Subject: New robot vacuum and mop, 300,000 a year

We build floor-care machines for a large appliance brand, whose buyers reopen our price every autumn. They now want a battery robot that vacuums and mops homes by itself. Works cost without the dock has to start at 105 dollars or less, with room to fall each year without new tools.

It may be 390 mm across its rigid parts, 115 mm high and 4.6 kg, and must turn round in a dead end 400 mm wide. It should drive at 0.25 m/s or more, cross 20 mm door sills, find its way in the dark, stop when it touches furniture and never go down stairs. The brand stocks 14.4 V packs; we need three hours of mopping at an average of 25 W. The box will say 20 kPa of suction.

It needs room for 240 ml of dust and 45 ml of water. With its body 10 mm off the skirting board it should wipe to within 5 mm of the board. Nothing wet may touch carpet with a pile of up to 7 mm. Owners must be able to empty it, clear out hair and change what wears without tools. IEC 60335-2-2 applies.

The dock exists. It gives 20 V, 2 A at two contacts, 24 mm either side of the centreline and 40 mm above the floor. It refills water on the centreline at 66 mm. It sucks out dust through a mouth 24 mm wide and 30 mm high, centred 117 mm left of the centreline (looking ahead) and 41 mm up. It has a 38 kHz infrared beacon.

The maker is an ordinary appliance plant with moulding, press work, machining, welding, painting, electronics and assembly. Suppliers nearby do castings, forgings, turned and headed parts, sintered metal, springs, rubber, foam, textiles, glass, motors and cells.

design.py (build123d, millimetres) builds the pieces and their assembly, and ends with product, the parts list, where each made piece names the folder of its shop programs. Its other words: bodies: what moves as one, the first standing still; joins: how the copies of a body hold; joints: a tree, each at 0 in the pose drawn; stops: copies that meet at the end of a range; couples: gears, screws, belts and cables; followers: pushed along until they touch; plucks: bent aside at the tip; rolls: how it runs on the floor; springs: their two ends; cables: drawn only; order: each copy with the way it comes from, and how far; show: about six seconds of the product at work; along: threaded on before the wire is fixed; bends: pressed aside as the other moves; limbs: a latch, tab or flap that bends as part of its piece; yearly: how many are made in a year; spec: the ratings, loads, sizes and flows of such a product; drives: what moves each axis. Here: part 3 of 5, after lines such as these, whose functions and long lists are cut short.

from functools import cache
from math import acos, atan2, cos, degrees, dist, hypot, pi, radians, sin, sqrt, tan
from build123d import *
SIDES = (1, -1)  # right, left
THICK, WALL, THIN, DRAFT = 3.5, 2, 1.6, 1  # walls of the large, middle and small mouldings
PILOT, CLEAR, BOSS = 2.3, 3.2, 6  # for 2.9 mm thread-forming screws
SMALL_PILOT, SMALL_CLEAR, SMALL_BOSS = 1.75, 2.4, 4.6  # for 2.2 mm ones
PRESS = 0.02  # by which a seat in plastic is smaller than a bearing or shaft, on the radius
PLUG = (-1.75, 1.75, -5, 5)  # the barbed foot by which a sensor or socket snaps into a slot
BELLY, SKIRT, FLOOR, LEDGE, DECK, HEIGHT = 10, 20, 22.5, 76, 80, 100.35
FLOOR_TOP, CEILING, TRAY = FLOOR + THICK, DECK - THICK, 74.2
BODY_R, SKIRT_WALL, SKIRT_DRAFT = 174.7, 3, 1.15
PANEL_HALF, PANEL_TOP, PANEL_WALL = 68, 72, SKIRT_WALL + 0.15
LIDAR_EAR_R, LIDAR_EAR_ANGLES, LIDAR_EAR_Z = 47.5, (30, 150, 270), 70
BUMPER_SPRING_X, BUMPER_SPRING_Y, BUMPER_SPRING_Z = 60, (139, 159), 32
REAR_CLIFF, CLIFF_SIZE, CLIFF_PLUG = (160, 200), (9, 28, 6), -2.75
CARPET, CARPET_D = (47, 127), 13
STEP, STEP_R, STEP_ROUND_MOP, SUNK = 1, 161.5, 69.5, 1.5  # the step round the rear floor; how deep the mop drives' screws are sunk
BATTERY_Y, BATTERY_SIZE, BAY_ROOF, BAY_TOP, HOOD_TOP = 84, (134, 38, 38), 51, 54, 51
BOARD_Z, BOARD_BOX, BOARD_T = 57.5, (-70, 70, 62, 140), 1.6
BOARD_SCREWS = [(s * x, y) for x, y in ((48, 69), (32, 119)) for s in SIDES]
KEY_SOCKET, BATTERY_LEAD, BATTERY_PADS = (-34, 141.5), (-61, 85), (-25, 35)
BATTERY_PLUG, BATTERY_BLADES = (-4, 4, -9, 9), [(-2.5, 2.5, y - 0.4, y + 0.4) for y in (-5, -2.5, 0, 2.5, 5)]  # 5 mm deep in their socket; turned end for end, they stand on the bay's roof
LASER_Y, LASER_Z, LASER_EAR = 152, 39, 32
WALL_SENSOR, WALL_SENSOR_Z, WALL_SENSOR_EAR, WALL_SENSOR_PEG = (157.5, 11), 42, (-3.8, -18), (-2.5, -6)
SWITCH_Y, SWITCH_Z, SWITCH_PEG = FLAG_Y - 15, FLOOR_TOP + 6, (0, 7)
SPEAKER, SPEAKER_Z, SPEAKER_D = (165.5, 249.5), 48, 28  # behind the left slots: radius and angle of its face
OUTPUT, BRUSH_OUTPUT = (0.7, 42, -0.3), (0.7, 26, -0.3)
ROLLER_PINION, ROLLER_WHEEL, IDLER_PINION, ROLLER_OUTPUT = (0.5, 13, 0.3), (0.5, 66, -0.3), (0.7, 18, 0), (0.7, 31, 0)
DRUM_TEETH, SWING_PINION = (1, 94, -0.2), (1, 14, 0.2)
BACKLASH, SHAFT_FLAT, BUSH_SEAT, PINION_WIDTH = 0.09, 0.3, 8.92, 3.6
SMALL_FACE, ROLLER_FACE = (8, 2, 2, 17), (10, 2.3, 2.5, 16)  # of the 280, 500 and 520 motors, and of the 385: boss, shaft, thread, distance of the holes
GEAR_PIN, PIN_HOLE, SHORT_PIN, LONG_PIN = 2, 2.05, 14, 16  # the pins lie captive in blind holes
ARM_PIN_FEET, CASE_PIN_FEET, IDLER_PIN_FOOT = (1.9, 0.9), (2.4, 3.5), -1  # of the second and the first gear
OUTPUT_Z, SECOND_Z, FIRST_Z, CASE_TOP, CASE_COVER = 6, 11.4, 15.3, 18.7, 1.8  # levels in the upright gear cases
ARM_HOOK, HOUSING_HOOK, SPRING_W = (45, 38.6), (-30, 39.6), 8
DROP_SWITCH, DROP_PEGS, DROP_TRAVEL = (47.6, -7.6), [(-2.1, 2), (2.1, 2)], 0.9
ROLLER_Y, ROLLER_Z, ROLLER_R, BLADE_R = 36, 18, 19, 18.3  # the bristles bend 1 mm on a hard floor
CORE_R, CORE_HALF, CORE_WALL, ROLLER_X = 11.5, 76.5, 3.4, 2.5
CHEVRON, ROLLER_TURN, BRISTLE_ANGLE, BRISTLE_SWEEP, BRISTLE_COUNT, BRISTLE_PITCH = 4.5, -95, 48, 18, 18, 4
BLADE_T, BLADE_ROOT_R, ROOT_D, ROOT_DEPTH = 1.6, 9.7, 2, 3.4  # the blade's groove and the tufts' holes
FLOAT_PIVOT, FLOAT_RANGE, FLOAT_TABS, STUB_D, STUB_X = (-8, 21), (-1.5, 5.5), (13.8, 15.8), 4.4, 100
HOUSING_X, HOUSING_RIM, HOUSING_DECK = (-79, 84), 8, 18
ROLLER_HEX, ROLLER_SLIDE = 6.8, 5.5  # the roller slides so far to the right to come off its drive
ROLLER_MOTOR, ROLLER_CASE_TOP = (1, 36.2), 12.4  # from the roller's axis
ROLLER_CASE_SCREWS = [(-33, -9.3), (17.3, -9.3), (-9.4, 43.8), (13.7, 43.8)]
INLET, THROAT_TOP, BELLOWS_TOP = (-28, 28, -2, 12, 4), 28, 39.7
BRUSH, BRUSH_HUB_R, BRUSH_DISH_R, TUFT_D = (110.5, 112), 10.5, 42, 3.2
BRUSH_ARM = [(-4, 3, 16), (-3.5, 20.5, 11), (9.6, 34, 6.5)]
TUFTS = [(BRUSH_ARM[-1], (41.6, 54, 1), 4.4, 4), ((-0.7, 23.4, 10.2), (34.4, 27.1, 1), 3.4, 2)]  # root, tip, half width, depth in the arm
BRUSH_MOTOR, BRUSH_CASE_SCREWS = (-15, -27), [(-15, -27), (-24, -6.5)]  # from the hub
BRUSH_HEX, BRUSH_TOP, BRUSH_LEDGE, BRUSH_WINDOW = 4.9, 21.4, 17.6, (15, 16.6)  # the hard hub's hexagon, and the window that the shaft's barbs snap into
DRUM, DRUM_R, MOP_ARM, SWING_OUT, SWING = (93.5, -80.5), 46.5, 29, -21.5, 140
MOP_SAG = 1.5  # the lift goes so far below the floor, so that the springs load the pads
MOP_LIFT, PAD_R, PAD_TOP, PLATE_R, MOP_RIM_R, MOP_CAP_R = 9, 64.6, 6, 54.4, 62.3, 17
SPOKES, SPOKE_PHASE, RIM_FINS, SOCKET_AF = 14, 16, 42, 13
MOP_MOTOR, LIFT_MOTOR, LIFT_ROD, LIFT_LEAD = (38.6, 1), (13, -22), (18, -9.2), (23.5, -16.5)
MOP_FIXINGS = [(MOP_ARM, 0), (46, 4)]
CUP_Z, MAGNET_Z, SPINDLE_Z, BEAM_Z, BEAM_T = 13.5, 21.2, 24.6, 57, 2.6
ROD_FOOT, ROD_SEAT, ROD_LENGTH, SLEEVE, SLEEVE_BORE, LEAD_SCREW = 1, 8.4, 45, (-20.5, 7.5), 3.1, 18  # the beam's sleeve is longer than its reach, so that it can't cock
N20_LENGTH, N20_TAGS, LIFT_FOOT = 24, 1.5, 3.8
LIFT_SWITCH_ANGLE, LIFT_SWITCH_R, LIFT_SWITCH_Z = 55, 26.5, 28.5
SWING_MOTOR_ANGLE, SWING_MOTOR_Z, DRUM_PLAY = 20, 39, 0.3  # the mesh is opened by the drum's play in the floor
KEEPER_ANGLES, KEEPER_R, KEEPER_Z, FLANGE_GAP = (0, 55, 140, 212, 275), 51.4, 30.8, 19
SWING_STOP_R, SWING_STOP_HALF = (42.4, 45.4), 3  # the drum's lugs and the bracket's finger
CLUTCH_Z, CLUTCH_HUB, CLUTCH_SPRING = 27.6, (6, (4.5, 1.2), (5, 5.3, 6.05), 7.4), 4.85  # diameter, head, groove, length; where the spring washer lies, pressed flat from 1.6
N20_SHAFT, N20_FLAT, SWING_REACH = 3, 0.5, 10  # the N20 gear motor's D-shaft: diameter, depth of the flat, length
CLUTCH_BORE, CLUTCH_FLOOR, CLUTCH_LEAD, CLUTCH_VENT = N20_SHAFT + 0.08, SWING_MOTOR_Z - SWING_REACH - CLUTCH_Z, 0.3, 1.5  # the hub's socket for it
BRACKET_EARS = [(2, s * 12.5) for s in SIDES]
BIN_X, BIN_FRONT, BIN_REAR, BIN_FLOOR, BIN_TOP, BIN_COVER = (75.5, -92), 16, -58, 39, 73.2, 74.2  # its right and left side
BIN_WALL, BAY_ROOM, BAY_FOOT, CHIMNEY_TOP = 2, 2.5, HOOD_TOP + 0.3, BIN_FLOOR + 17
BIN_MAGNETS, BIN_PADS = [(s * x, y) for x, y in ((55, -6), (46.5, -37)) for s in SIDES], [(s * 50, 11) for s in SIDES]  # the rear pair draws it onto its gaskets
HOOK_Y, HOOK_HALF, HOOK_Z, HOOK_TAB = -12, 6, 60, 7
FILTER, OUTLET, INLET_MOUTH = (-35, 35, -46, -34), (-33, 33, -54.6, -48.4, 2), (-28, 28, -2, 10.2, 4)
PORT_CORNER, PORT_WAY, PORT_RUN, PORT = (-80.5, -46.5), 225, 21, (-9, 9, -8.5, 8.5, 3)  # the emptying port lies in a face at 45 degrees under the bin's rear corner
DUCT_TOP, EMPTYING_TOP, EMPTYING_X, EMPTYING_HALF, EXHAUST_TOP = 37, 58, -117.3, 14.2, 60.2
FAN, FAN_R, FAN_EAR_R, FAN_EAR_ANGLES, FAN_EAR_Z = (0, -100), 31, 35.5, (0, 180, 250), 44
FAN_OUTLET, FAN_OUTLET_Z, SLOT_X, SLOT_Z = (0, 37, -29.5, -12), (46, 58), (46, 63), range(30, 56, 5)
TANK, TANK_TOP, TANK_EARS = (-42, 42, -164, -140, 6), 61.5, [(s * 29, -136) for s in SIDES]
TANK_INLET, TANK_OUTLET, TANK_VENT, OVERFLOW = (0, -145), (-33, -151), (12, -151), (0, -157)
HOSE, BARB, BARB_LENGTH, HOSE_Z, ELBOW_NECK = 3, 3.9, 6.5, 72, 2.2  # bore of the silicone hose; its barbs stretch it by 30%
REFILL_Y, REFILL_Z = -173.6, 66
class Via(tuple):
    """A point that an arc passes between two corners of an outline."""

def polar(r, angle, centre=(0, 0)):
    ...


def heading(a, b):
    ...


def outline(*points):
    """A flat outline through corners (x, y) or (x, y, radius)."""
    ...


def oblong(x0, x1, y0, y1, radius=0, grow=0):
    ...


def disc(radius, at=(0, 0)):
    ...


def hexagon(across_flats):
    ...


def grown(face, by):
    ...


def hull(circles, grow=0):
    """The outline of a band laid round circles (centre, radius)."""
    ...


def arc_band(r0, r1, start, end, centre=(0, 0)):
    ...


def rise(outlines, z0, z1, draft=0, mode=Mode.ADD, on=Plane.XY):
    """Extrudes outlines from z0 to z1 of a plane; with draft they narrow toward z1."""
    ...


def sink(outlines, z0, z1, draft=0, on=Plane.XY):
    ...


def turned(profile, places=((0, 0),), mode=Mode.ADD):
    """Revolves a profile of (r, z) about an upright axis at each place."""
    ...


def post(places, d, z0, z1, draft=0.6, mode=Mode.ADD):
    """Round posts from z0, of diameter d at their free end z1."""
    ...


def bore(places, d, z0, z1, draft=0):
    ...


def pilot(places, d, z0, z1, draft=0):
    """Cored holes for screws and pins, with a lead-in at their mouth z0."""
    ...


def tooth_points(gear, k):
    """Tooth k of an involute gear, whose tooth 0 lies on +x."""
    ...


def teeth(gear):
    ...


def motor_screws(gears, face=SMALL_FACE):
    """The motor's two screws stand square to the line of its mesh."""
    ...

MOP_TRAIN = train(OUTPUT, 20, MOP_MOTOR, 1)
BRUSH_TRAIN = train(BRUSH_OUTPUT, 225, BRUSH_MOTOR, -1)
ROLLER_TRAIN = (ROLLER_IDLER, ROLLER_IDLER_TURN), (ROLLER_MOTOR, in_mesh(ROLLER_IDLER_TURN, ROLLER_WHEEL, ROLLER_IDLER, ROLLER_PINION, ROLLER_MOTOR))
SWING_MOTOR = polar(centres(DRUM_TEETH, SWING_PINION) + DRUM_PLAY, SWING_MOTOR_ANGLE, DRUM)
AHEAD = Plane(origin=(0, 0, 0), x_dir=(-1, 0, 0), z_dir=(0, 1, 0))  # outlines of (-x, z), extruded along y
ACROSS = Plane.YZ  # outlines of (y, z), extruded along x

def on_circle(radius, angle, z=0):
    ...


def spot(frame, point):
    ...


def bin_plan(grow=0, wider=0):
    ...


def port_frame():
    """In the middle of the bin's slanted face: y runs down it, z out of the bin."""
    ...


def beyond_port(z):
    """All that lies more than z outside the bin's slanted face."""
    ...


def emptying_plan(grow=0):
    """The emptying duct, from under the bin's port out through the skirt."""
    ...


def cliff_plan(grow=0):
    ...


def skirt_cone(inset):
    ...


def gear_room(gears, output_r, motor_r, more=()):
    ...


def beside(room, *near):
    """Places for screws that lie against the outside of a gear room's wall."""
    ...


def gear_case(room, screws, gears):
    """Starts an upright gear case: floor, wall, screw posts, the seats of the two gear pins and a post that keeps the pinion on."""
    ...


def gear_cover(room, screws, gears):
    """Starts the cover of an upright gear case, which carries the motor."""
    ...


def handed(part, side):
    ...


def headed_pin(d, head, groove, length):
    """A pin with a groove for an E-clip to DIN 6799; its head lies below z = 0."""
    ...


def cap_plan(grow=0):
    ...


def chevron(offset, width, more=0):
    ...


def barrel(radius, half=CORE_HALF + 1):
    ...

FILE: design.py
def roller_sockets():
    """The hexagon for the gear and the hole for the idle pin"""
    return [rise(hexagon(ROLLER_HEX + 0.2), -CORE_HALF - 2, -CORE_HALF + ROLLER_SLIDE, mode=Mode.PRIVATE, on=ACROSS), rise(disc(1.48), CORE_HALF - 11, CORE_HALF + 2, mode=Mode.PRIVATE, on=ACROSS)]


def tuft_places():
    """Along the roller and round it, from the middle of the row."""
    return [(s * (k + 0.5) * BRISTLE_PITCH, BRISTLE_SWEEP * (2 * (k + 0.5) / BRISTLE_COUNT - 1)) for s in SIDES for k in range(BRISTLE_COUNT)]


def tuft_roots():
    """Where the tufts leave the core; their holes are parallel"""
    return [Pos(x, *polar(CORE_R, 90 + angle)) for x, angle in tuft_places()]


def roller_shell():
    """A half of the core as it is moulded, with the groove for its blade."""
    rooms = [(-CORE_HALF + 1.8, -CORE_HALF + 3.7), (-CORE_HALF + ROLLER_SLIDE + 1.8, -0.7), (0.7, CORE_HALF - 9.2), (CORE_HALF - 8, CORE_HALF - 1.8)]
    with BuildPart() as half:
        rise([chevron(0, 4.6, 1.6)] + [chevron(s * 3.9, 1.45) for s in SIDES], 0, CORE_R + 3, 0.6)
        add(barrel(CORE_R + 1.8), mode=Mode.INTERSECT)
        add(barrel(CORE_R))
        rise(oblong(-CORE_HALF, CORE_HALF, -20, 20), 0, 20, 0.5, Mode.INTERSECT)
        add(rise([oblong(a, b, -20, 20) for a, b in rooms], 0, 12, DRAFT, Mode.PRIVATE) & barrel(CORE_R - CORE_WALL), mode=Mode.SUBTRACT)
        add(rise(chevron(0, BLADE_T + 0.2, 0.2), CORE_R + 3, 7, 0.5, Mode.PRIVATE) - barrel(BLADE_ROOT_R), mode=Mode.SUBTRACT)
        add(roller_sockets(), mode=Mode.SUBTRACT)
    return half.part


def make_roller_half():
    """Two of these, welded, are the roller's core; each is drilled for its row of tufts."""
    with BuildPart() as half:
        add(roller_shell())
        hole = turned([(0, -ROOT_DEPTH - 1.2), (ROOT_D / 2, -ROOT_DEPTH - 0.6), (ROOT_D / 2, 1), (0, 1)], mode=Mode.PRIVATE)
        add([Rot(BRISTLE_ANGLE, 0, 0) * root * hole for root in tuft_roots()], mode=Mode.SUBTRACT)
    return half.part


def make_roller_blade():
    with BuildPart() as blade:
        rise(chevron(0, BLADE_T), 7, ROLLER_R, 0.6)
        add(barrel(BLADE_R), mode=Mode.INTERSECT)
        add(barrel(BLADE_ROOT_R), mode=Mode.SUBTRACT)
    return blade.part


def make_bristle_row():
    """Each tuft is one solid, with a root that is jammed in its hole"""
    with BuildPart() as row:
        tuft = rise(oblong(-2.3, 2.3, -1.3, 1.3), CORE_R - 0.5, ROLLER_R, 5, Mode.PRIVATE)
        add([Pos(x, 0, 0) * Rot(angle, 0, 0) * tuft for x, angle in tuft_places()])
        add(barrel(CORE_R), mode=Mode.SUBTRACT)
        root = post([(0, 0)], ROOT_D + PRESS, -ROOT_DEPTH, 0.8, 0, Mode.PRIVATE)
        add([at * root for at in tuft_roots()])
    return row.part


def make_roller_cap():
    """Carries the idle bearing in the slot of the housing's end wall; built along z"""
    plan = Pos(-ROLLER_Y, -ROLLER_Z) * cap_plan()
    with BuildPart() as cap:
        rise(disc(9.8), 0, 1.7)
        rise(plan, 1.7, 3.9)
        pilot([(0, 0)], 7 - 2 * PRESS, 0, 3)
        bore([(0, 0)], 5, 3, 3.9)
    return cap.part


def roller_case_plan(grow=0):
    """Seen from the left in the roller's frame: u ahead, v upward, as the case is built."""
    return grown(outline((-46, -11.6, 2), (19.5, -11.6, 3), (22.4, 18, 10), (15.5, 46, 4), (-11.5, 46, 4), (-16, 9, 3), (-46, 6.5, 2)), grow or 1e-9)


def make_roller_case():
    """The roller's gear case; built mirrored about the roller's plane, as it sits at the left end"""
    (idler, _), (motor, _) = ROLLER_TRAIN
    with BuildPart() as case:
        rise(roller_case_plan(THIN + 0.2), 0, ROLLER_CASE_TOP, 0.6)
        sink(roller_case_plan(0.2), ROLLER_CASE_TOP, THIN, 0.6)
        post(ROLLER_CASE_SCREWS, SMALL_BOSS + 2, THIN, ROLLER_CASE_TOP)
        pilot(ROLLER_CASE_SCREWS, SMALL_PILOT, ROLLER_CASE_TOP, THIN, 0.55)
        post([(0, 0)], 19.4, 0, -4.4, DRAFT)
        turned([(0, THIN), (8.3, THIN), (8.1, 1.2), (8 - PRESS, -0.5), (8 - PRESS, -3.4), (6.8, -3.4), (6.9, -4.4), (0, -4.4)], mode=Mode.SUBTRACT)
        post([idler], 4.6, -2, 1.85)
        pilot([idler], PIN_HOLE, 1.85, IDLER_PIN_FOOT)
        bore([motor], ROLLER_FACE[0] + 0.1, 0, THIN)
        bore(motor_screws(ROLLER_TRAIN, ROLLER_FACE), ROLLER_FACE[2] + 0.4, 0, THIN)
    return handed(case.part, -1)


def make_roller_case_cover():
    (idler, _), (motor, _) = ROLLER_TRAIN
    top, pivot = ROLLER_CASE_TOP + CASE_COVER, (FLOAT_PIVOT[0] - ROLLER_Y, FLOAT_PIVOT[1] - ROLLER_Z)
    with BuildPart() as cover:
        rise(roller_case_plan(THIN + 0.1), ROLLER_CASE_TOP, top)
        post([idler], 4.4, ROLLER_CASE_TOP, 10.95)
        post([motor], 2.6, ROLLER_CASE_TOP, 11.5)  # this and the next keep pinion and gear on
        post([polar(8.8, heading(idler, (0, 0)))], 2.2, ROLLER_CASE_TOP, 7.25)
        turned([(0, top), (3.7, top), (3.6, top + 2.8), (STUB_D / 2, top + 2.8), (STUB_D / 2 - 0.05, STUB_X + HOUSING_X[0]), (0, STUB_X + HOUSING_X[0])], [pivot])
        bore([pivot], 1.8, ROLLER_CASE_TOP, top + 4, DRAFT)
        pilot([idler], PIN_HOLE, 10.95, IDLER_PIN_FOOT + SHORT_PIN + 0.1)
        bore(ROLLER_CASE_SCREWS, SMALL_CLEAR, ROLLER_CASE_TOP, top)
    return handed(cover.part, -1)


def make_roller_gear():
    """Its hexagon drives the roller"""
    with BuildPart() as gear:
        rise(teeth(ROLLER_OUTPUT), 2, 7)
        turned([(0, 2), (4.7, 2), (4.7, THIN), (4.03, THIN), (4.03, -4.3), (0, -4.3)])
        rise(hexagon(ROLLER_HEX), -4.3, -4.8 - ROLLER_SLIDE, 0.5)
        turned([(0, 7), (7.6, 7), (7.4, 4.2), (1.9, 4.2), (1.6, -8.5), (0, -8.5)], mode=Mode.SUBTRACT)
    return gear.part


# ---------------------------------------------------------------- side brush


def brush_room():
    return gear_room(BRUSH_TRAIN, 10.3, 10.8)


BRUSH_COVER_SCREWS = beside(brush_room(), (-17, 6), (7, -11), (-34, -28))


def make_brush_case():
    # Only its nose shows, in the bumper's notch
    with BuildPart() as case:
        gear_case(brush_room(), BRUSH_COVER_SCREWS, BRUSH_TRAIN)
        post(BRUSH_CASE_SCREWS, BOSS, THIN, 9.5)
        pilot(BRUSH_CASE_SCREWS, PILOT, 0, 8.2)
        turned([(0, -4.3), (6.3, -4.3), (6.4, 0), (6.4, THIN), (6.3, OUTPUT_Z - 0.3), (0, OUTPUT_Z - 0.3)])
        pilot([(0, 0)], BUSH_SEAT, OUTPUT_Z - 0.3, -4.3)
    return case.part


def make_brush_cover():
    with BuildPart() as cover:
        gear_cover(brush_room(), BRUSH_COVER_SCREWS, BRUSH_TRAIN)
        post([polar(5.6, 45)], 3.2, CASE_TOP, OUTPUT_Z + 5.2)  # keeps the output gear down
    return cover.part


def make_brush_gear():
    """Its hexagon drives the brush, which hangs on the barbs of its split tip"""
    shoulder, neck, barb, tip = (z - FLOOR_TOP for z in (BRUSH_TOP, BRUSH_LEDGE + 0.2, BRUSH_WINDOW[1] - 0.1, BRUSH_WINDOW[0] + 0.2))
    with BuildPart() as gear:
        turned([(0, neck), (1.9, neck), (1.9, barb), (2.4, barb - 0.2), (2.4, barb - 0.4), (1.7, tip), (0, tip)])
        rise(oblong(-3, 3, -1.2, 1.2), neck, tip, mode=Mode.INTERSECT)
        rise(hexagon(BRUSH_HEX), shoulder, neck, 0.6)
        sink(oblong(-0.65, 0.65, -3, 3), tip, shoulder - 0.8, 0.6)
        turned([(0, OUTPUT_Z), (4.2, OUTPUT_Z), (4.2, OUTPUT_Z - 0.2), (2.98, OUTPUT_Z - 0.2), (2.87, shoulder), (0, shoulder)])
        rise(teeth(BRUSH_OUTPUT), OUTPUT_Z, OUTPUT_Z + 5)
        turned([(0, OUTPUT_Z + 5), (4.2, OUTPUT_Z + 5), (4, OUTPUT_Z + 2), (1.4, OUTPUT_Z + 2), (1.1, shoulder + 1), (0, shoulder + 1)], mode=Mode.SUBTRACT)
    return gear.part


def hub_window():
    return rise(oblong(-2.7, 2.7, *BRUSH_WINDOW), -4.5, 4.5, mode=Mode.PRIVATE, on=AHEAD)


def make_brush_hub():
    """The hard core of the side brush; its two wings key the soft body that is moulded over it"""
    foot, wings = BRUSH_WINDOW[0] - 1.2, BRUSH_WINDOW[1] + 0.2
    with BuildPart() as hub:
        turned([(0, foot), (4.3, foot), (4.4, wings), (4.3, BRUSH_TOP), (0, BRUSH_TOP)])
        rise(hull([((s * 6.4, 0), 2.4) for s in SIDES]), wings, wings + 2.4, DRAFT)
        sink(hexagon(BRUSH_HEX + 0.15), BRUSH_TOP, BRUSH_LEDGE, 0.6)
        turned([(0, BRUSH_LEDGE), (2.4, BRUSH_LEDGE), (2, BRUSH_LEDGE - 0.4), (2, BRUSH_WINDOW[1]), (0, BRUSH_WINDOW[1])], mode=Mode.SUBTRACT)
        add(hub_window(), mode=Mode.SUBTRACT)
    return hub.part


def tuft_frame(root, tip):
    way = Vector(tip) - Vector(root)
    return Plane(origin=root, x_dir=way.cross(Vector(0, 0, 1)), z_dir=way).location, way.length


def brush_body():
    top = BRUSH_TOP - 0.6
    with BuildPart() as brush:
        turned([(0, 12.8), (4, 12.8), Via((8.6, 14.2)), (BRUSH_HUB_R, 18), (BRUSH_HUB_R - 0.1, top), (0, top)])
        path = Edge.make_three_point_arc(*BRUSH_ARM)
        sweep(Plane(origin=path @ 0, z_dir=path % 0).location * disc(3), path)
        add(tuft_frame(*TUFTS[0][:2])[0] * turned([(0, -2.5), (2.2, -2.5), (2.9, -1), (2.7, 0.6), (0, 0.6)], mode=Mode.PRIVATE))
        sink(oblong(-3.4, 3.4, -6, 6, 1.5), top, BRUSH_WINDOW[0] - 0.6, DRAFT)  # keeps the melt out of the hub's window
    return brush.part


def make_side_brush():
    with BuildPart() as brush:
        add(brush_body())
        add(make_brush_hub(), mode=Mode.SUBTRACT)
        add([tuft_frame(root, tip)[0] * post([(0, 0)], TUFT_D, -deep, 8, 0, Mode.PRIVATE) for root, tip, _, deep in TUFTS], mode=Mode.SUBTRACT)
    return brush.part


def tuft(root, tip, half, deep):
    """A fan of nylon bristles along z, as seven strands"""
    length = tuft_frame(root, tip)[1]
    with BuildPart() as bristles:
        post([(0, 0)], TUFT_D, -deep, 6, 0)
        strand = post([(0, 0)], 1.1, 5, length, 0, Mode.PRIVATE)
        add([Pos(k * 0.33, 0.45 * (-1) ** k, 0) * Pos(0, 0, 5) * Rot(0, degrees(k * (half - 1.5) / 3 / (length - 5)), 0) * Pos(0, 0, -5) * strand for k in range(-3, 4)])
    return bristles.part


def make_long_tuft():
    return tuft(*TUFTS[0])


def make_short_tuft():
    return tuft(*TUFTS[1])


# ---------------------------------------------------------------- mops


def mop_room():
    return gear_room(MOP_TRAIN, 15.9, 10.8, [(LIFT_MOTOR, 7.8)])


def n20_plan(grow=0):
    return oblong(-6, 6, -5, 5, grow=grow)


MOP_CASE_SCREWS = beside(mop_room(), (-3, 19), (38, 29), (29, -25))
LIFT_PLACE = Pos(*LIFT_MOTOR) * Rot(0, 0, heading((0, 0), LIFT_MOTOR) + 90)
LIFT_SWITCH = Pos(*polar(LIFT_SWITCH_R, LIFT_SWITCH_ANGLE)) * Rot(0, 0, LIFT_SWITCH_ANGLE + 90)
LIFT_FACE = LIFT_FOOT + N20_LENGTH


def make_mop_case():
    # Only the ring round the socket shows
    with BuildPart() as case:
        gear_case(mop_room(), MOP_CASE_SCREWS, MOP_TRAIN)
        turned([(0, -WALL), (13.5, -WALL), (13.5, 0), (17.2, 0), (17.2, OUTPUT_Z - 0.5), (0, OUTPUT_Z - 0.5)])
        turned([(0, -WALL), (11.3, -WALL), (11.3, 1.1), (14.8, 1.1), (14.8, THIN), (16 - PRESS, THIN), (16 - PRESS, OUTPUT_Z - 0.5), (0, OUTPUT_Z - 0.5)], mode=Mode.SUBTRACT)
        post([MOP_TRAIN[0][0]], 4.4, THIN, OUTPUT_Z - 0.15)
        bore([(0, 0)], 32 - 2 * PRESS, THIN, OUTPUT_Z - 0.3)
        pilot([MOP_TRAIN[0][0]], PIN_HOLE, OUTPUT_Z - 0.15, CASE_PIN_FEET[0])
        post(MOP_FIXINGS, BOSS, THIN, 9.5)
        pilot(MOP_FIXINGS, PILOT, 0, 8.2)
        post([LIFT_ROD], 5.8, THIN, ROD_SEAT)
        rise(Rot(0, 0, heading((0, 0), LIFT_ROD)) * oblong(16.3, hypot(*LIFT_ROD), -2.6, 2.6), THIN, OUTPUT_Z - 0.5, DRAFT)
        pilot([LIFT_ROD], 3.06, ROD_SEAT, ROD_FOOT)
        # The lift motor stands on two ledges; between them lie its tags, and a notch lets its wires out
        rise(LIFT_PLACE * n20_plan(1.5), THIN, LIFT_FOOT + 2.8, 0.6)
        sink(LIFT_PLACE * n20_plan(0.1), LIFT_FOOT + 2.8, LIFT_FOOT)
        sink(LIFT_PLACE * oblong(-6, 8, -2.8, 2.8), LIFT_FOOT + 2.8, THIN, 0.6)
    return case.part


def make_mop_cover():
    """Carries both motors, the upper bearing and the lift's light barrier"""
    tower, top = LIFT_FACE + 1.2, CASE_TOP + CASE_COVER
    screw_post, peg_post = spot(LIFT_SWITCH, (0, 0)), spot(LIFT_SWITCH, SWITCH_PEG)
    with BuildPart() as cover:
        gear_cover(mop_room(), MOP_CASE_SCREWS, MOP_TRAIN)
        post([(0, 0)], 21.2, CASE_TOP, CASE_TOP + 5.4)
        rise(LIFT_PLACE * n20_plan(1.6), CASE_TOP, tower, DRAFT)
        post([screw_post], SMALL_BOSS, top, LIFT_SWITCH_Z)
        pilot([screw_post], SMALL_PILOT, LIFT_SWITCH_Z, top + 1, 0.55)
        post([peg_post], 3, top, LIFT_SWITCH_Z)
        post([peg_post], 1.8, LIFT_SWITCH_Z, LIFT_SWITCH_Z + 2)
        turned([(0, CASE_TOP), (9.3, CASE_TOP), (9 - PRESS, CASE_TOP + 0.3), (9 - PRESS, CASE_TOP + 4.3), (8, CASE_TOP + 4.3), (8, CASE_TOP + 5.4), (0, CASE_TOP + 5.4)], mode=Mode.SUBTRACT)
        sink(LIFT_PLACE * n20_plan(0.3), CASE_TOP - 1, LIFT_FACE, DRAFT)
        bore([LIFT_MOTOR], 4.4, CASE_TOP, tower)
        bore([LIFT_ROD], 6.8, CASE_TOP, top)
        sink(hull([(LIFT_LEAD, 1.5), (polar(14, -22, LIFT_LEAD), 1.6)]), CASE_TOP, top)  # the lead is laid in from the edge, with its plug on
    return cover.part


def make_mop_gear():
    """The hollow output gear; the spindle slides in its hexagon, and the spring lies in its sleeve"""
    top, web = OUTPUT_Z + 5, 21
    with BuildPart() as gear:
        rise(teeth(OUTPUT), OUTPUT_Z, top)
        turned([(0, -3.4), (10.75, -3.4), (10.85, THIN), (12.2, THIN), (12.53, THIN + 1.1), (12.53, THIN + 4), (13.3, THIN + 4), (13.3, OUTPUT_Z), (13, top),
                (6.5, top), (6.4, CASE_TOP + 0.3), (6.03, CASE_TOP + 0.3), (6.03, 24.7), (5.7, 25), (0, 25)])
        turned([(0, -3.4), (9.65, -3.4), (9.5, top - THIN), (4.95, top - THIN), (4.8, web), (0, web)], mode=Mode.SUBTRACT)
        sink(hexagon(5.7), web, 25)
    return gear.part


def make_mop_socket():
    top = CUP_Z + 12.7
    with BuildPart() as socket:
        turned([(0, CUP_Z), (9.3, CUP_Z), (9.2, top), (7.4, top), (7.3, SPINDLE_Z + 0.4), (4.7, SPINDLE_Z + 0.4), (4.6, SPINDLE_Z + 3.4), (0, SPINDLE_Z + 3.4)])
        sink(hexagon(SOCKET_AF + 0.2), CUP_Z, MAGNET_Z, 0.7)
        bore([(0, 0)], 12.1, MAGNET_Z, MAGNET_Z + 2.2)
        sink(hexagon(5.55), SPINDLE_Z + 3.4, SPINDLE_Z)
        bore([(0, 0)], CLEAR, MAGNET_Z, SPINDLE_Z)
    return socket.part


def beam_blank():
    """Lifts the spindle by its washer. Its vane darkens the light barrier over the stroke, and frees it at both ends"""
    upper = LIFT_SWITCH_Z + FLOOR_TOP + 3 + MOP_SAG - BEAM_Z
    lower = upper - MOP_SAG - MOP_LIFT
    low, high = SLEEVE
    with BuildPart() as beam:
        rise(hull([((0, 0), 6), (LIFT_MOTOR, 4.2), (LIFT_ROD, 3.3)]), 0, BEAM_T, DRAFT)
        turned([(0, low), (2.65, low), (3, 0), (2.8, high), (0, high)], [LIFT_ROD])
        post([LIFT_MOTOR], 7.4, BEAM_T, 5.2)
        rise(LIFT_SWITCH * oblong(-0.9, 0.9, 10.6, LIFT_SWITCH_R - 4), 0, upper)
        rise(LIFT_SWITCH * oblong(-0.9, 0.9, 10.6, 15.2), 0, lower, 0.6)
        bore([(0, 0)], 6.9, 0, BEAM_T)
        turned([(0, low), (1.9, low), (1.45, low + 0.45), (1.1, 0), (1.3, high), (0, high)], [LIFT_ROD], Mode.SUBTRACT)
        bore([LIFT_MOTOR], 3.4, 0, 5.2)
        bore([LIFT_MOTOR], 4 - 2 * PRESS, 0, 4)  # the lead screw bears the nut up against the shoulder
    return beam.part


def make_lift_beam():
    """The sleeve's cored hole is drilled out to slide on the rod"""
    with BuildPart() as beam:
        add(beam_blank())
        bore([LIFT_ROD], SLEEVE_BORE, *SLEEVE)
    return beam.part


def swing_stop(angle, centre=(0, 0)):
    (inner, outer), half = SWING_STOP_R, SWING_STOP_HALF
    return outline(*[polar(r, angle + turn, centre) for r, turn in ((inner, -half), (outer, -half), (outer, half), (inner, half))])

def make_drum():
    """The disc that swings the right mop; built in the drive's frame about its own centre."""
    finger = SWING_MOTOR_ANGLE - SWING_OUT - 180
    first, count = round(finger / 360 * DRUM_TEETH[1]) - 2, round(SWING / 360 * DRUM_TEETH[1]) + 6
    ring = [p for k in range(first, first + count) for p in tooth_points(DRUM_TEETH, k)]
    start, end, rim, top = 360 * (first - 1) / DRUM_TEETH[1], 360 * (first + count) / DRUM_TEETH[1], DRUM_R + 1.3, KEEPER_Z - 0.2
    with BuildPart() as drum:
        # The flange, toothed over the swing, runs under five washers; it is ramped where it leaves room for the gear case
        rise(outline(polar(rim, start), polar(DRUM_R - 0.95, start + 0.8), *ring, polar(DRUM_R - 0.95, end - 0.8), polar(rim, end), Via(polar(rim, (start + end) / 2 + 180))), FLOOR_TOP, top)
        sink([disc(DRUM_R - 3), outline(*[polar(r, 180 + s * FLANGE_GAP) for r, s in ((30, -1), (60, -1), (60, 1), (30, 1))])], KEEPER_Z, FLOOR_TOP, DRAFT)
        for s in SIDES:
            sink(outline((-s, top - 1.2), (s * 5, top), (s * 5, top + 1), (-s, top + 1)), 40, 50, on=Plane(Rot(0, 0, 180 + s * FLANGE_GAP) * ACROSS.location))
        rise(disc(DRUM_R), FLOOR_TOP, FLOOR, 0.6)
        rise([swing_stop(finger + SWING / 2 + s * (SWING / 2 + 2 * SWING_STOP_HALF - 0.12)) for s in SIDES], FLOOR_TOP, SWING_MOTOR_Z - 3, 0.55)
        bore([(-MOP_ARM, 0)], 27.2, FLOOR_TOP, FLOOR, 0.6)
        bore([(0, 0)], CLEAR, FLOOR, FLOOR_TOP)
        bore([(0, 0)], 6, FLOOR, FLOOR + SUNK, DRAFT)
    return drum.part


def make_swing_pinion():
    """Loose on its hub, and gripped between the hub's head and a sprung washer: it slips when the mop is knocked"""
    with BuildPart() as pinion:
        rise(teeth(SWING_PINION), -1, CLUTCH_SPRING - 1.6)
        bore([(0, 0)], 2 * CLUTCH_HUB[1][0] + 0.4, -1, 0)
        bore([(0, 0)], CLUTCH_HUB[0] + 0.1, 0, CLUTCH_SPRING - 1.6)
    return pinion.part


def clutch_socket():
    r = CLUTCH_BORE / 2
    return disc(r) & oblong(-2, 2, -2, r - N20_FLAT)


def clutch_mouth():
    """The socket's lead-in as (r, z), deep enough to take in the flat."""
    r, top = CLUTCH_BORE / 2, CLUTCH_HUB[3]
    foot = top - CLUTCH_LEAD - N20_FLAT - 0.1
    return [(r + CLUTCH_LEAD, top), (r + CLUTCH_LEAD - (top - foot), foot), (0, foot)]


def make_clutch_hub():
    """Slides onto the N20 motor's D-shaft until that meets its vented floor; the flat drives it, and retaining compound fills the play"""
    with BuildPart() as hub:
        add(headed_pin(*CLUTCH_HUB))
        sink(clutch_socket(), CLUTCH_HUB[3], CLUTCH_FLOOR)
        turned([(0, CLUTCH_HUB[3]), *clutch_mouth()], mode=Mode.SUBTRACT)
        bore([(0, 0)], CLUTCH_VENT, -CLUTCH_HUB[1][1], CLUTCH_FLOOR)
    return hub.part


def make_swing_bracket():
    """Holds the swing motor over the drum's teeth; its finger stands between the drum's two lugs"""
    drum = (-dist(DRUM, SWING_MOTOR), 0)
    with BuildPart() as bracket:
        rise(hull([(ear, 3.4) for ear in BRACKET_EARS] + [((x, s * y), 1.4) for x, y in ((5.6, 6.8), (drum[0] + SWING_STOP_R[0] + 0.6, 2)) for s in SIDES]), -THIN, 0)
        rise(swing_stop(0, drum), -THIN, KEEPER_Z + 0.4 - SWING_MOTOR_Z, 0.55)
        rise(Rot(0, 0, 90) * n20_plan(1.5), 0, 6, DRAFT)
        sink(Rot(0, 0, 90) * n20_plan(0.25), 6, 0, DRAFT)
        bore(BRACKET_EARS, SMALL_CLEAR, -THIN, 0)
        bore([(0, 0)], 4.1, -THIN, 0)
        bore([(0, s * 4.5) for s in SIDES], 1.8, -THIN, 0)
        bore([(0, s * 4.5) for s in SIDES], 3.3, -THIN, 0.3 - THIN)
    return bracket.part


def make_mop_plate():
    base, top, step = PAD_TOP + 1.5, PAD_TOP + 4, 360 / SPOKES
    with BuildPart() as plate:
        turned([(0, CUP_Z - 1), (12, CUP_Z - 1), (42, base + 0.3), (43, base), (PLATE_R, base), (PLATE_R, PAD_TOP), (42, PAD_TOP), (12, CUP_Z - 2.7), (0, CUP_Z - 2.7)])
        for r in (48.2, 50.7, PLATE_R - 1.1):
            turned([(r - 0.55, base), (r - 0.45, top), (r + 0.45, top), (r + 0.55, base)])
        turned([(MOP_CAP_R - 3.1, CUP_Z - 2.5), (MOP_CAP_R - 3, PAD_TOP - 1.5), (MOP_CAP_R - 1.7, PAD_TOP - 1.5), (MOP_CAP_R - 1.6, CUP_Z - 2.8)])
        rise(hexagon(SOCKET_AF - 0.15), CUP_Z - 1, MAGNET_Z, 0.7)
        bore([(0, 0)], 8.6, CUP_Z - 2.7, MAGNET_Z - 3.4, DRAFT)
        bore([(0, 0)], 10.1, MAGNET_Z, MAGNET_Z - 2)
        spoke = outline((35, 8.2), (35, 9), (47.8, top), (PLATE_R - 1, top), (PLATE_R - 1, base - 0.2), (42, base - 0.2))
        rib = outline((33, 8.6), (33, 9.4), (42.6, 9.4), (42.6, base - 0.2))
        upright = lambda face, width: rise(face, -width / 2, width / 2, mode=Mode.PRIVATE, on=Plane.XZ)
        add([Rot(0, 0, SPOKE_PHASE + k * step) * upright(spoke, 1.1) for k in range(SPOKES)])
        add([Rot(0, 0, SPOKE_PHASE + (k + j / 6) * step) * upright(rib, 1) for k in range(SPOKES) for j in range(1, 6)])
        sink([arc_band(44, 47, SPOKE_PHASE + k * step + 4.5, SPOKE_PHASE + (k + 1) * step - 4.5) for k in range(SPOKES)], PAD_TOP, base)  # water runs through to the pad
        bore([polar(52, SPOKE_PHASE + (k + 0.5) * step) for k in range(SPOKES)], 1.2, PAD_TOP, base)  # and here when the mop is swung out
    return plate.part


def make_mop_rim():
    step = 360 / RIM_FINS
    with BuildPart() as rim:
        turned([(PLATE_R, PAD_TOP), (PLATE_R, PAD_TOP + 3.8), (58.4, PAD_TOP + 3.4), (58.8, PAD_TOP + 2.2), (MOP_RIM_R, PAD_TOP + 1.8), (MOP_RIM_R, PAD_TOP)])
        sink([outline(polar(59.2, k * step), polar(59.2, (k + 0.62) * step), polar(61.3, (k + 1.08) * step), polar(61.3, (k + 0.46) * step)) for k in range(RIM_FINS)], PAD_TOP, PAD_TOP + 3)
    return rim.part


def make_mop_cap():
    with BuildPart() as cap:
        turned([(0, 1.6), (MOP_CAP_R, 1.6, 1), (MOP_CAP_R + 0.05, PAD_TOP), (MOP_CAP_R - 1.55, PAD_TOP), (MOP_CAP_R - 1.65, 3.1), (0, 3.1)])
    return cap.part


def make_mop_pad():
    pitch, cloth, edge = 7, PAD_TOP / 2, MOP_RIM_R + 2  # the cloth reaches beyond the rim, so that the pile's foot ends under the rim's edge
    with BuildPart() as pad:
        turned([(MOP_CAP_R + 0.3, 1.6), (MOP_CAP_R + 3.4, 1.6), (MOP_CAP_R + 4, cloth), (edge, cloth), (edge, PAD_TOP), (MOP_CAP_R + 0.3, PAD_TOP)])
        loop = turned([(0, 0), (1.2, 0), (3, cloth), (0, cloth)], mode=Mode.PRIVATE)
        rings = [(r, round(2 * pi * r / pitch)) for r in (25 + 7.2 * k for k in range(6))]
        pile = [on_circle(r, 360 * k / count + 7 * r) * loop for r, count in rings for k in range(count)]
        fringe = rise(outline((-1.5, 1), (1.4, -3.6), (2.2, -2.8), (-1.5, 5.4)), cloth, cloth + 1.8, mode=Mode.PRIVATE)
        add(pile + [on_circle(PAD_R - 2.3, 6 * k) * fringe for k in range(60)], clean=False)
    return pad.part


# ---------------------------------------------------------------- bin, ducts and tank


def at_bin_sides(u0, u1, half, radius=0):
    """An outline at each of the cover's hooks, with u outward from the bin's side."""
    return [oblong(x + s * u0, x + s * u1, HOOK_Y - half, HOOK_Y + half, radius) for s, x in zip(SIDES, BIN_X)]


def bin_hollow():
    room = rise(bin_plan(-BIN_WALL), BIN_TOP, BIN_FLOOR + BIN_WALL, DRAFT, Mode.PRIVATE)
    return room - beyond_port(-BIN_WALL) - rise(at_bin_sides(-4 - BIN_WALL, 5, HOOK_HALF + 2 + BIN_WALL, 3), BIN_FLOOR, HOOK_Z + BIN_WALL, DRAFT, Mode.PRIVATE)


def dust_room(grow=0):
    """The opening in the cover's gasket."""
    right, left, front, rear = BIN_X[0] - 2.4 + grow, BIN_X[1] + 2.4 - grow, BIN_FRONT - 2.4 + grow, FILTER[3] + 2.2 - grow
    return outline((right, front, 14 + grow), (left, front, 24 + grow), (left, rear, 8 + grow), (right, rear, 14 + grow))


def port_bore():
    """The port is cored upright through the slanted face."""
    x0, x1, y0, y1, radius = PORT
    plan = Pos(*tuple(port_frame().origin)[:2]) * Rot(0, 0, PORT_WAY - 90) * oblong(x0, x1, y0 / sqrt(2), y1 / sqrt(2), radius)
    return rise(plan, BIN_FLOOR, BIN_FLOOR + PORT_RUN, 0.6, Mode.PRIVATE)


def make_bin():
    """Holds 270 ml."""
    x0, x1, y0, y1 = FILTER
    with BuildPart() as dust_bin:
        rise(bin_plan(), BIN_TOP, BIN_FLOOR, DRAFT)
        add(beyond_port(0), mode=Mode.SUBTRACT)
        # Ledges for the cover's hooks, and under them room for a fingertip behind each hook's tab
        rise(at_bin_sides(-1, 0.8, HOOK_HALF + 1), BIN_TOP, HOOK_Z, 0.6)
        sink(at_bin_sides(-4, 5, HOOK_HALF + 2, 1.5), BIN_FLOOR, HOOK_Z, DRAFT)
        add(bin_hollow(), mode=Mode.SUBTRACT)
        post(BIN_MAGNETS, 13, BIN_FLOOR + BIN_WALL, BIN_FLOOR + THICK)
        bore(BIN_MAGNETS, 10.1, BIN_FLOOR, BIN_FLOOR + 2)
        with BuildPart():
            # The inlet's chimney; the filter slides down between two channels, which wall the clean room off
            rise(oblong(*INLET, grow=2.2), BIN_FLOOR, CHIMNEY_TOP, DRAFT)
            rise(oblong(INLET[0] + 2, INLET[1] - 2, INLET[3], BIN_FRONT + 2), BIN_FLOOR, CHIMNEY_TOP, DRAFT)
            channel = lambda s, *wall: outline((s * 31, y0 - 1.9), *wall, (s * (x1 + 1.9), y1 + 1.9), (s * 31, y1 + 1.9), (s * 31, y1), (s * x1, y1), (s * x1, y0), (s * 31, y0))
            rise([channel(1, (60, y0 - 1.9), (60, y0), (x1 + 1.9, y0)), channel(-1, (x0, y0 - 1.9), (x0, BIN_REAR), (x0 - 1.9, BIN_REAR))], BIN_FLOOR + BIN_WALL, BIN_TOP, 0.5)
            rise(bin_plan(-0.8), BIN_TOP, BIN_FLOOR, DRAFT, Mode.INTERSECT)
        loft([Pos(0, 0, BIN_FLOOR) * oblong(*INLET, grow=0.3), Pos(0, 0, CHIMNEY_TOP) * oblong(*INLET_MOUTH)], mode=Mode.SUBTRACT)
        sink(oblong(*OUTLET), BIN_FLOOR, BIN_FLOOR + BIN_WALL)
        add(port_bore(), mode=Mode.SUBTRACT)
    return dust_bin.part


def under_hooks():
    """A window over each hook, through which its barb is moulded."""
    return [rise(window, BIN_COVER + WALL, HOOK_Z - 0.05, 0.6, Mode.PRIVATE) for window in at_bin_sides(-0.2, 1.15, HOOK_HALF)]


def make_bin_cover():
    grips, top, end = [(s * 17, -17) for s in SIDES], BIN_COVER + WALL, HOOK_Z - HOOK_TAB
    profile = ((2.45, BIN_COVER), (2.25, end), (1.1, end), (1, HOOK_Z - 3), (0, HOOK_Z - 0.6), (0, HOOK_Z - 0.05), (0.9, HOOK_Z - 0.05), (0.9, BIN_COVER))
    hooks = [outline(*[(-x - s * u, z) for u, z in profile]) for s, x in zip(SIDES, BIN_X)]
    with BuildPart() as cover:
        rise([bin_plan(), *at_bin_sides(-6, 2.45, HOOK_HALF + 3, 2)], BIN_COVER, top)
        with BuildPart():
            rise(dust_room(-0.1), BIN_COVER, BIN_COVER - 4, DRAFT)
            sink(dust_room(-1.4), BIN_COVER - 4, BIN_COVER, DRAFT)
        add(rise(hooks, HOOK_Y - 10, HOOK_Y + 10, mode=Mode.PRIVATE, on=AHEAD)
            & rise(oblong(-110, 110, HOOK_Y - HOOK_HALF + 0.2, HOOK_Y + HOOK_HALF - 0.2), BIN_COVER, end, 0.6, Mode.PRIVATE))
        add(under_hooks(), mode=Mode.SUBTRACT)
        post(grips, 22, BIN_COVER, BIN_COVER - 9, 3)
        bore(grips, 18.4, top, BIN_COVER - 7, 3)
    return cover.part


def make_cover_gasket():
    """Seals the rim and the filter's top; 1.5 thick when free."""
    with BuildPart() as foam:
        rise(bin_plan(), 0, 1.5)
        sink([dust_room(), oblong(*OUTLET)], 0, 1.5)
    return foam.part


def make_battery_pad():
    with BuildPart() as foam:
        rise(oblong(-20, 20, -9, 9, 2), 0, 1.5)
    return foam.part


def make_bin_flap():
    """Stuck on along its lower edge; it springs shut, and the dock's suction opens it."""
    with BuildPart() as flap:
        rise(oblong(*PORT, grow=2), 0, 1)
    return flap.part


def make_inlet_flap():
    """Stuck on along its front edge; the fan's suction lifts it, and it keeps the dust in when the fan stops."""
    with BuildPart() as flap:
        rise(oblong(INLET[0] - 1.2, INLET[1] + 1.2, INLET[2] - 1.2, INLET[3] + 1.3, 5), 0, 0.8)
    return flap.part


def gasket(hole, web, more=0):
    """Foam, 3 thick when free."""
    with BuildPart() as foam:
        rise(oblong(*hole, grow=more + web), 0, BIN_FLOOR - DUCT_TOP + 1)
        sink(oblong(*hole, grow=more), 0, BIN_FLOOR - DUCT_TOP + 1)
    return foam.part


def make_outlet_gasket():
    return gasket(OUTLET, 3)


def make_port_gasket():
    return gasket(PORT, 3, 2.4)


def make_fan_gasket():
    with BuildPart() as foam:
        turned([(14, 0), (22, 0), (22, 3), (14, 3)])
    return foam.part


def fan_duct_plan(grow=0):
    return grown(outline((39, -43.5, 4), (-39, -43.5, 4), (-39, -61, 4), (-27, -75, 6), (-27, FAN[1]), Via((0, FAN[1] - 27)), (27, FAN[1]), (27, -75, 6), (39, -61, 4)), grow or 1e-9)


def make_fan_duct():
    with BuildPart() as duct:
        rise(fan_duct_plan(), FLOOR_TOP, DUCT_TOP, DRAFT)
        sink(fan_duct_plan(-WALL), FLOOR_TOP, DUCT_TOP - WALL, DRAFT)
        sink([oblong(*OUTLET), disc(14, FAN)], DUCT_TOP - WALL, DUCT_TOP)
    return duct.part


def emptying_passage():
    return rise(emptying_plan(-2.2), FLOOR_TOP, EMPTYING_TOP - WALL, 0.55, Mode.PRIVATE) & beyond_port(BIN_FLOOR - DUCT_TOP)


def make_emptying_duct():
    """24 x 30 inside; the chassis is its floor."""
    with BuildPart() as duct:
        rise(emptying_plan(), FLOOR_TOP, EMPTYING_TOP, 0.55)
        add(beyond_port(BIN_FLOOR - DUCT_TOP), mode=Mode.INTERSECT)
        add(emptying_passage(), mode=Mode.SUBTRACT)
        post([(0, 0)], 2 * BODY_R + 1.6, FLOOR_TOP, EMPTYING_TOP, SKIRT_DRAFT, Mode.INTERSECT)
    return duct.part


def exhaust_plan(grow=0, start=FAN_OUTLET[1] - 3):
    """From the blower's outlet, round the drum to the slots."""
    rear, front, inner, outer = FAN[1] + FAN_OUTLET[2] - 0.5 - grow, FAN[1] + FAN_OUTLET[3] + 0.5 + grow, SLOT_X[0] - 0.7 - grow, SLOT_X[1] + 0.7 + grow
    return outline((start, rear), (inner, rear, 3 - grow), (inner, -180), (outer, -180), (outer, -131 + 0.45 * grow, 12 + grow), (41.3 + 0.4 * grow, front, 6 + grow), (start, front))


def exhaust_passage():
    return rise(exhaust_plan(0, FAN_OUTLET[1] - 6), FLOOR_TOP, EXHAUST_TOP - WALL, 0.55, Mode.PRIVATE)


def make_exhaust_duct():
    with BuildPart() as duct:
        rise(exhaust_plan(WALL), FLOOR_TOP, EXHAUST_TOP, 0.55)
        add(exhaust_passage(), mode=Mode.SUBTRACT)
        add(skirt_cone(PANEL_WALL + 1.5), mode=Mode.INTERSECT)
    return duct.part


def make_tank():
    """Holds 55 ml under the rim of its standpipe, by which more runs off into the dock's tray."""
    with BuildPart() as tank:
        rise(oblong(*TANK), TANK_TOP, FLOOR_TOP + 0.2, 0.5)
        rise([hull([((x, y), 3), ((x, y - 4), 3.4)]) for x, y in TANK_EARS], TANK_TOP, TANK_TOP - WALL)
        sink(oblong(*TANK, grow=-1.3), TANK_TOP, FLOOR_TOP + 1.5, 0.5)
        post([OVERFLOW], 6.2, FLOOR_TOP + 1.5, TANK_TOP - 1.2)
        bore([OVERFLOW], 3.6, FLOOR_TOP + 0.2, TANK_TOP - 1.2, 0.6)
        bore(TANK_EARS, SMALL_CLEAR, TANK_TOP - WALL, TANK_TOP)
    return tank.part


def make_tank_lid():
    top = TANK_TOP + 1.5
    with BuildPart() as lid:
        rise(oblong(*TANK), TANK_TOP, top)
        rise(oblong(*TANK, grow=-1.4), TANK_TOP, TANK_TOP - 1.5)
        sink(oblong(*TANK, grow=-2.6), TANK_TOP, TANK_TOP - 1.5)
        for place, z in ((TANK_INLET, REFILL_Z), (TANK_OUTLET, HOSE_Z)):
            seat = z - ELBOW_NECK
            turned([(0, seat), (3.2, seat), (3.4, top), (3.4, TANK_TOP), (3.2, TANK_TOP - 1.5), (0, TANK_TOP - 1.5)], [place])
            turned([(0, seat), (2.3, seat), (2.03, seat - 0.3), (2.03, seat - 3.5), (2.2, TANK_TOP - 1.5), (0, TANK_TOP - 1.5)], [place], Mode.SUBTRACT)
        bore([TANK_VENT], 1.2, TANK_TOP, top)
    return lid.part


# ---------------------------------------------------------------- main board and springs


def make_main_board():
    with BuildPart() as board:
        rise(oblong(*BOARD_BOX, 4), 0, BOARD_T)
        sink(Pos(*BATTERY_LEAD) * oblong(-15, 5, -5, 5, 2), 0, BOARD_T)  # the battery's lead comes up here
        bore(BOARD_SCREWS, SMALL_CLEAR, 0, BOARD_T)
    return board.part


# Coil springs: wire, outside diameter, fitted length
WHEEL_SPRING = (0.8, 5.5, round(dist(ARM_HOOK, HOUSING_HOOK) - 3))
MOP_SPRING = (0.5, 8.4, 19)
BUMPER_SPRING = (0.45, 7, BUMPER_SPRING_Y[1] - BUMPER_SPRING_Y[0])


def ring(bore_d, outside, length):
    with BuildPart() as part:
        turned([(bore_d / 2, 0), (outside / 2, 0), (outside / 2, length), (bore_d / 2, length)])
    return part.part


def coil(wire, outside, length):
    return ring(outside - 2 * wire, outside, length)


def make_wheel_spring():
    return coil(*WHEEL_SPRING)


def make_mop_spring():
    return coil(*MOP_SPRING)


def make_bumper_spring():
    return coil(*BUMPER_SPRING)


# ---------------------------------------------------------------- bought pieces, drawn to their catalogue sizes


@cache
def screw(d, length, head, high, point=0):
    with BuildPart() as part:
        turned([(0, -length), (d / 2 - (0.4 * d if point else 0.15), -length), (d / 2, -length + (point or 0.15)), (d / 2, 0), (head / 2, 0), (head / 2, 0.58 * high), (0.33 * head, high), (0, high)])
        sink([oblong(-0.26 * head, 0.26 * head, -0.06 * head, 0.06 * head), oblong(-0.06 * head, 0.06 * head, -0.26 * head, 0.26 * head)], high, high / 2)
    return part.part


def make_sunk_screw():
    with BuildPart() as part:
        turned([(0, 0), (3.36, 0), (1.5, -1.86), (1.5, -8), (0, -8)])
        sink(hexagon(2), 0, -1.1)
    return part.part


@cache
def dowel(d, length):
    with BuildPart() as part:
        turned([(0, 0), (0.4 * d, 0), (d / 2, 0.1 * d), (d / 2, length - 0.1 * d), (0.4 * d, length), (0, length)])
    return part.part


def e_clip(groove, outside, thick):
    with BuildPart() as clip:
        turned([(groove / 2, 0), (outside / 2, 0), (outside / 2, thick), (groove / 2, thick)])
        sink(oblong(0, outside, -0.425 * groove, 0.425 * groove), 0, thick)
    return clip.part


def make_spindle():
    with BuildPart() as spacer:
        rise(hexagon(5.5), 0, BEAM_Z + BEAM_T - SPINDLE_Z)
        bore([(0, 0)], 3, 0, 9)
        bore([(0, 0)], 3, BEAM_Z + BEAM_T - SPINDLE_Z, BEAM_Z + BEAM_T - SPINDLE_Z - 9)
    return spacer.part


def make_mop_magnet():
    with BuildPart() as magnet:
        turned([(3.4, 0), (6, 0), (6, 2.2), (1.6, 2.2), (1.6, 1.8)])
    return magnet.part


def make_lift_nut():
    with BuildPart() as nut:
        turned([(1.5, -4), (2, -4), (2, 0), (1.5, 0)])
    return nut.part


def can_motor(d, length, encoder=0, face=SMALL_FACE):
    """A brushed motor, its face at z = 0 and its body below."""
    boss, shaft, thread, apart = face
    with BuildPart() as motor:
        turned([(0, 1.5), (boss / 2, 1.5), (boss / 2, 0), (d / 2, 0, 1), (d / 2, -length + 2), (d / 2 - 0.4, -length + 2), (d / 2 - 0.4, -length), (0, -length)])
        if encoder:
            post([(0, 0)], d - 3, -length, -length - encoder, 0)
        else:
            rise([oblong(-1, 1, s * (d / 2 - 4) - 0.25, s * (d / 2 - 4) + 0.25) for s in SIDES], -length, -length - 2)
        bore([(0, 0)], shaft + 0.06, 1.5, -length + 3)
        bore([(s * apart / 2, 0) for s in SIDES], thread, 0, -4)
    return motor.part


def motor_shaft(length, reach, face=SMALL_FACE):
    r = face[1] / 2
    with BuildPart() as shaft:
        turned([(0, -length + 3.05), (r, -length + 3.05), (r, reach - 0.2), (r - 0.2, reach), (0, reach)])
        sink(oblong(r - SHAFT_FLAT, 2, -2, 2), reach - 3.9, reach)
    return shaft.part


def make_gear_motor():
    with BuildPart() as motor:
        rise(n20_plan(), 0, -9)
        add(rise(disc(6) & n20_plan(), -9, -N20_LENGTH, mode=Mode.PRIVATE))
        rise([disc(2.4), *(oblong(s * 4, s * 4.3, -0.8, 0.8) for s in SIDES)], -N20_LENGTH, -N20_LENGTH - N20_TAGS)
        post([(0, 0)], 4, 0, 0.7, 0)
        bore([(0, 0)], 3.06, 0.7, -8)
        bore([(s * 4.5, 0) for s in SIDES], 1.6, 0, -2.5)
    return motor.part


def gear_motor_shaft(reach, flat):
    with BuildPart() as shaft:
        post([(0, 0)], N20_SHAFT, -7.95, reach, 0)
        if flat:
            sink(oblong(-2, 2, N20_SHAFT / 2 - N20_FLAT, 2), 1.95, reach)
    return shaft.part


def make_battery():
    length, width, height = BATTERY_SIZE
    with BuildPart() as pack:
        rise(oblong(-width / 2, width / 2, 0, height, 9.4), -length / 2, length / 2, on=ACROSS)
        rise([Pos(BATTERY_LEAD[0], BATTERY_LEAD[1] - BATTERY_Y) * oblong(*blade) for blade in BATTERY_BLADES], height, height + 5.4)
    return pack.part


def make_fan():
    """The blower's volute, inlet below and outlet to the right, with its motor on top."""
    low, high = BIN_FLOOR, 60
    with BuildPart() as fan:
        turned([(0, low), (FAN_R, low, 4), (FAN_R, high, 4), (17, high), (17, 66), (15, 68), (0, 68)])
        rise(oblong(*FAN_OUTLET, 1), *FAN_OUTLET_Z)
        rise([hull([(polar(FAN_EAR_R, angle), 3.4), (polar(FAN_R - 3, angle), 4)]) for angle in FAN_EAR_ANGLES], FAN_EAR_Z, FAN_EAR_Z + WALL)
        turned([(0, low), (14, low), (14, low + 2), (FAN_R - 2.5, low + 3), (FAN_R - 2.5, high - 2.5), (1.53, high - 2.5), (1.53, 66), (0, 66)], mode=Mode.SUBTRACT)
        sink(oblong(0, FAN_OUTLET[1] + 1, FAN_OUTLET[2] + 1.2, FAN_OUTLET[3] - 1.2), FAN_OUTLET_Z[0] + 0.9, FAN_OUTLET_Z[1] - 0.9)
        bore([polar(FAN_EAR_R, angle) for angle in FAN_EAR_ANGLES], SMALL_CLEAR, FAN_EAR_Z, FAN_EAR_Z + WALL)
    return fan.part


def make_impeller():
    with BuildPart() as impeller:
        turned([(0, 48), (4, 50), (8, 55), (22, 55.5), (22, 56.7), (1.5, 56.7), (1.5, 65.95), (0, 65.95)])
        rise([Rot(0, 0, 40 * k) * outline((10, 0), Via((15.5, -4)), (18.5, -11), (17.6, -11.2), Via((14.8, -4.7)), (9.7, -0.9)) for k in range(9)], 56, 44)
    return impeller.part


LIDAR_MOTOR = (42, -30)


def make_lidar_base():
    with BuildPart() as base:
        turned([(0, 66.5), (30, 66.5), (36, LIDAR_EAR_Z - WALL), (43.8, LIDAR_EAR_Z - WALL), (43.8, CEILING - WALL), (0, CEILING - WALL)])
        rise(hull([(LIDAR_MOTOR, 13), (polar(25, heading((0, 0), LIDAR_MOTOR)), 17)]), LIDAR_EAR_Z - WALL, TRAY - 0.3)
        post([LIDAR_MOTOR], 24.4, LIDAR_EAR_Z - WALL, 55.5, 0)
        rise([hull([(polar(LIDAR_EAR_R, angle), 3.6), (polar(40, angle), 5)]) for angle in LIDAR_EAR_ANGLES], LIDAR_EAR_Z - WALL, LIDAR_EAR_Z)
        bore([polar(LIDAR_EAR_R, angle) for angle in LIDAR_EAR_ANGLES], CLEAR, LIDAR_EAR_Z - WALL, LIDAR_EAR_Z)
        bore([(0, 0)], 30.1, CEILING - WALL, 69)
    return base.part


def make_lidar_head():
    with BuildPart() as head:
        turned([(0, 69.05), (15, 69.05), (15, LEDGE), (31.5, LEDGE), (31.5, 95, 2), (0, 95)])
        sink([disc(3, (9, 86.5)), disc(4, (-9, 86.5))], 26, 35, on=AHEAD)
    return head.part


def make_line_laser():
    with BuildPart() as laser:
        rise(oblong(-27, 27, -7, 7, 2), 0, 24)
        rise(oblong(-LASER_EAR - 3, LASER_EAR + 3, -3, 3, 2), 0, WALL)
        rise([disc(4.5, (15, 12)), disc(3.5, (-15, 12)), oblong(-4, 4, 9, 15, 1)], 7, 10, on=AHEAD)
        bore([(s * LASER_EAR, 0) for s in SIDES], SMALL_CLEAR, 0, WALL)
    return laser.part


def make_wall_sensor():
    with BuildPart() as sensor:
        rise(oblong(-4.5, 4.5, -13, 13, 1), 0, 14)
        rise(hull([(WALL_SENSOR_EAR, 3), ((-1, -11), 3.2)]), 0, WALL)
        sink([disc(2.5, (s * 7, 7)) for s in SIDES], 3.7, 5, on=ACROSS)
        bore([WALL_SENSOR_EAR], SMALL_CLEAR, 0, WALL)
        bore([WALL_SENSOR_PEG], 2, 0, 2.3)
    return sensor.part


def snap_plug(wall, plug=PLUG):
    """A foot above z = 0 with a barbed leg at each end, for a slot in a wall so thick."""
    (x0, x1, _, half), top = plug, wall + 3
    with BuildPart() as plug:
        leg = lambda s: outline(*[(s * (half + y), z) for y, z in ((-0.7, 0), (0, 0), (0, wall + 0.05), (0.45, wall + 0.05), (0.45, wall + 0.6), (-0.1, top), (-0.7, top))])
        rise([leg(s) for s in SIDES], x0, x1, on=ACROSS)
        rise(oblong(x0, x1, 1.8 - half, half - 1.8), 0, top)
    return plug.part


def make_cliff_sensor():
    """Its lens looks down from z = 0."""
    x, y = CLIFF_SIZE[0] / 2, CLIFF_SIZE[1] / 2
    with BuildPart() as sensor:
        rise(cliff_plan(), 0, CLIFF_SIZE[2])
        add(Pos(CLIFF_PLUG, 0, CLIFF_SIZE[2]) * snap_plug(THICK))
        sink([oblong(-x + 1.2, x - 1.2, a, b, 0.8) for a, b in ((-y + 1.2, -0.6), (0.6, y - 1.2))], 0, 0.5)
    return sensor.part


def make_carpet_sensor():
    """Hangs below z = 0."""
    with BuildPart() as sensor:
        turned([(0, -9.1), (5, -9.1), (5, -9.5), (CARPET_D / 2, -9.5), (CARPET_D / 2, 0), (0, 0)])
        add(snap_plug(THICK))
    return sensor.part

def make_battery_socket():
    """The pack's blades slide up between its sprung forks."""
    with BuildPart() as socket:
        rise(oblong(*BATTERY_PLUG, grow=1.5), 0, -0.6)
        add(snap_plug(BAY_TOP - BAY_ROOF, BATTERY_PLUG))
        sink([oblong(x0 - 0.5, x1 + 0.5, y0, y1) for x0, x1, y0, y1 in BATTERY_BLADES], -0.6, 5.4)
    return socket.part


def make_drop_switch():
    with BuildPart() as switch:
        rise(oblong(-4.1, 4.1, 0, 6.5), 0, 4)
        sink(oblong(2.35, 3.45, 4.5 - DROP_TRAVEL, 6.5), 0.45, 3.55)
        bore(DROP_PEGS, 1.6, 0, 4)
    return switch.part


def make_drop_plunger():
    with BuildPart() as plunger:
        rise(outline((2.4, 4.5), (3.4, 4.5), (3.4, 7.4), Via((2.9, 7.9)), (2.4, 7.4)), 0.5, 3.5)
    return plunger.part


def make_light_barrier():
    """A flag of the bumper, or the vane of a lift, runs in its slot."""
    with BuildPart() as switch:
        rise(oblong(-4.5, 4.5, 4, 15), 0, 6)
        rise(oblong(-3, 3, -3, 4), 0, THIN)
        sink(oblong(-1.6, 1.6, 10, 15), 0, 6)
        bore([(0, 0)], SMALL_CLEAR, 0, THIN)
        bore([SWITCH_PEG], 2, 0, 2.3)
    return switch.part


def make_speaker():
    with BuildPart() as speaker:
        turned([(0, 1), (11, 1), (12, 0), (SPEAKER_D / 2, 0), (SPEAKER_D / 2, 3.5), (8, 5), (8, 8), (0, 8)])
    return speaker.part
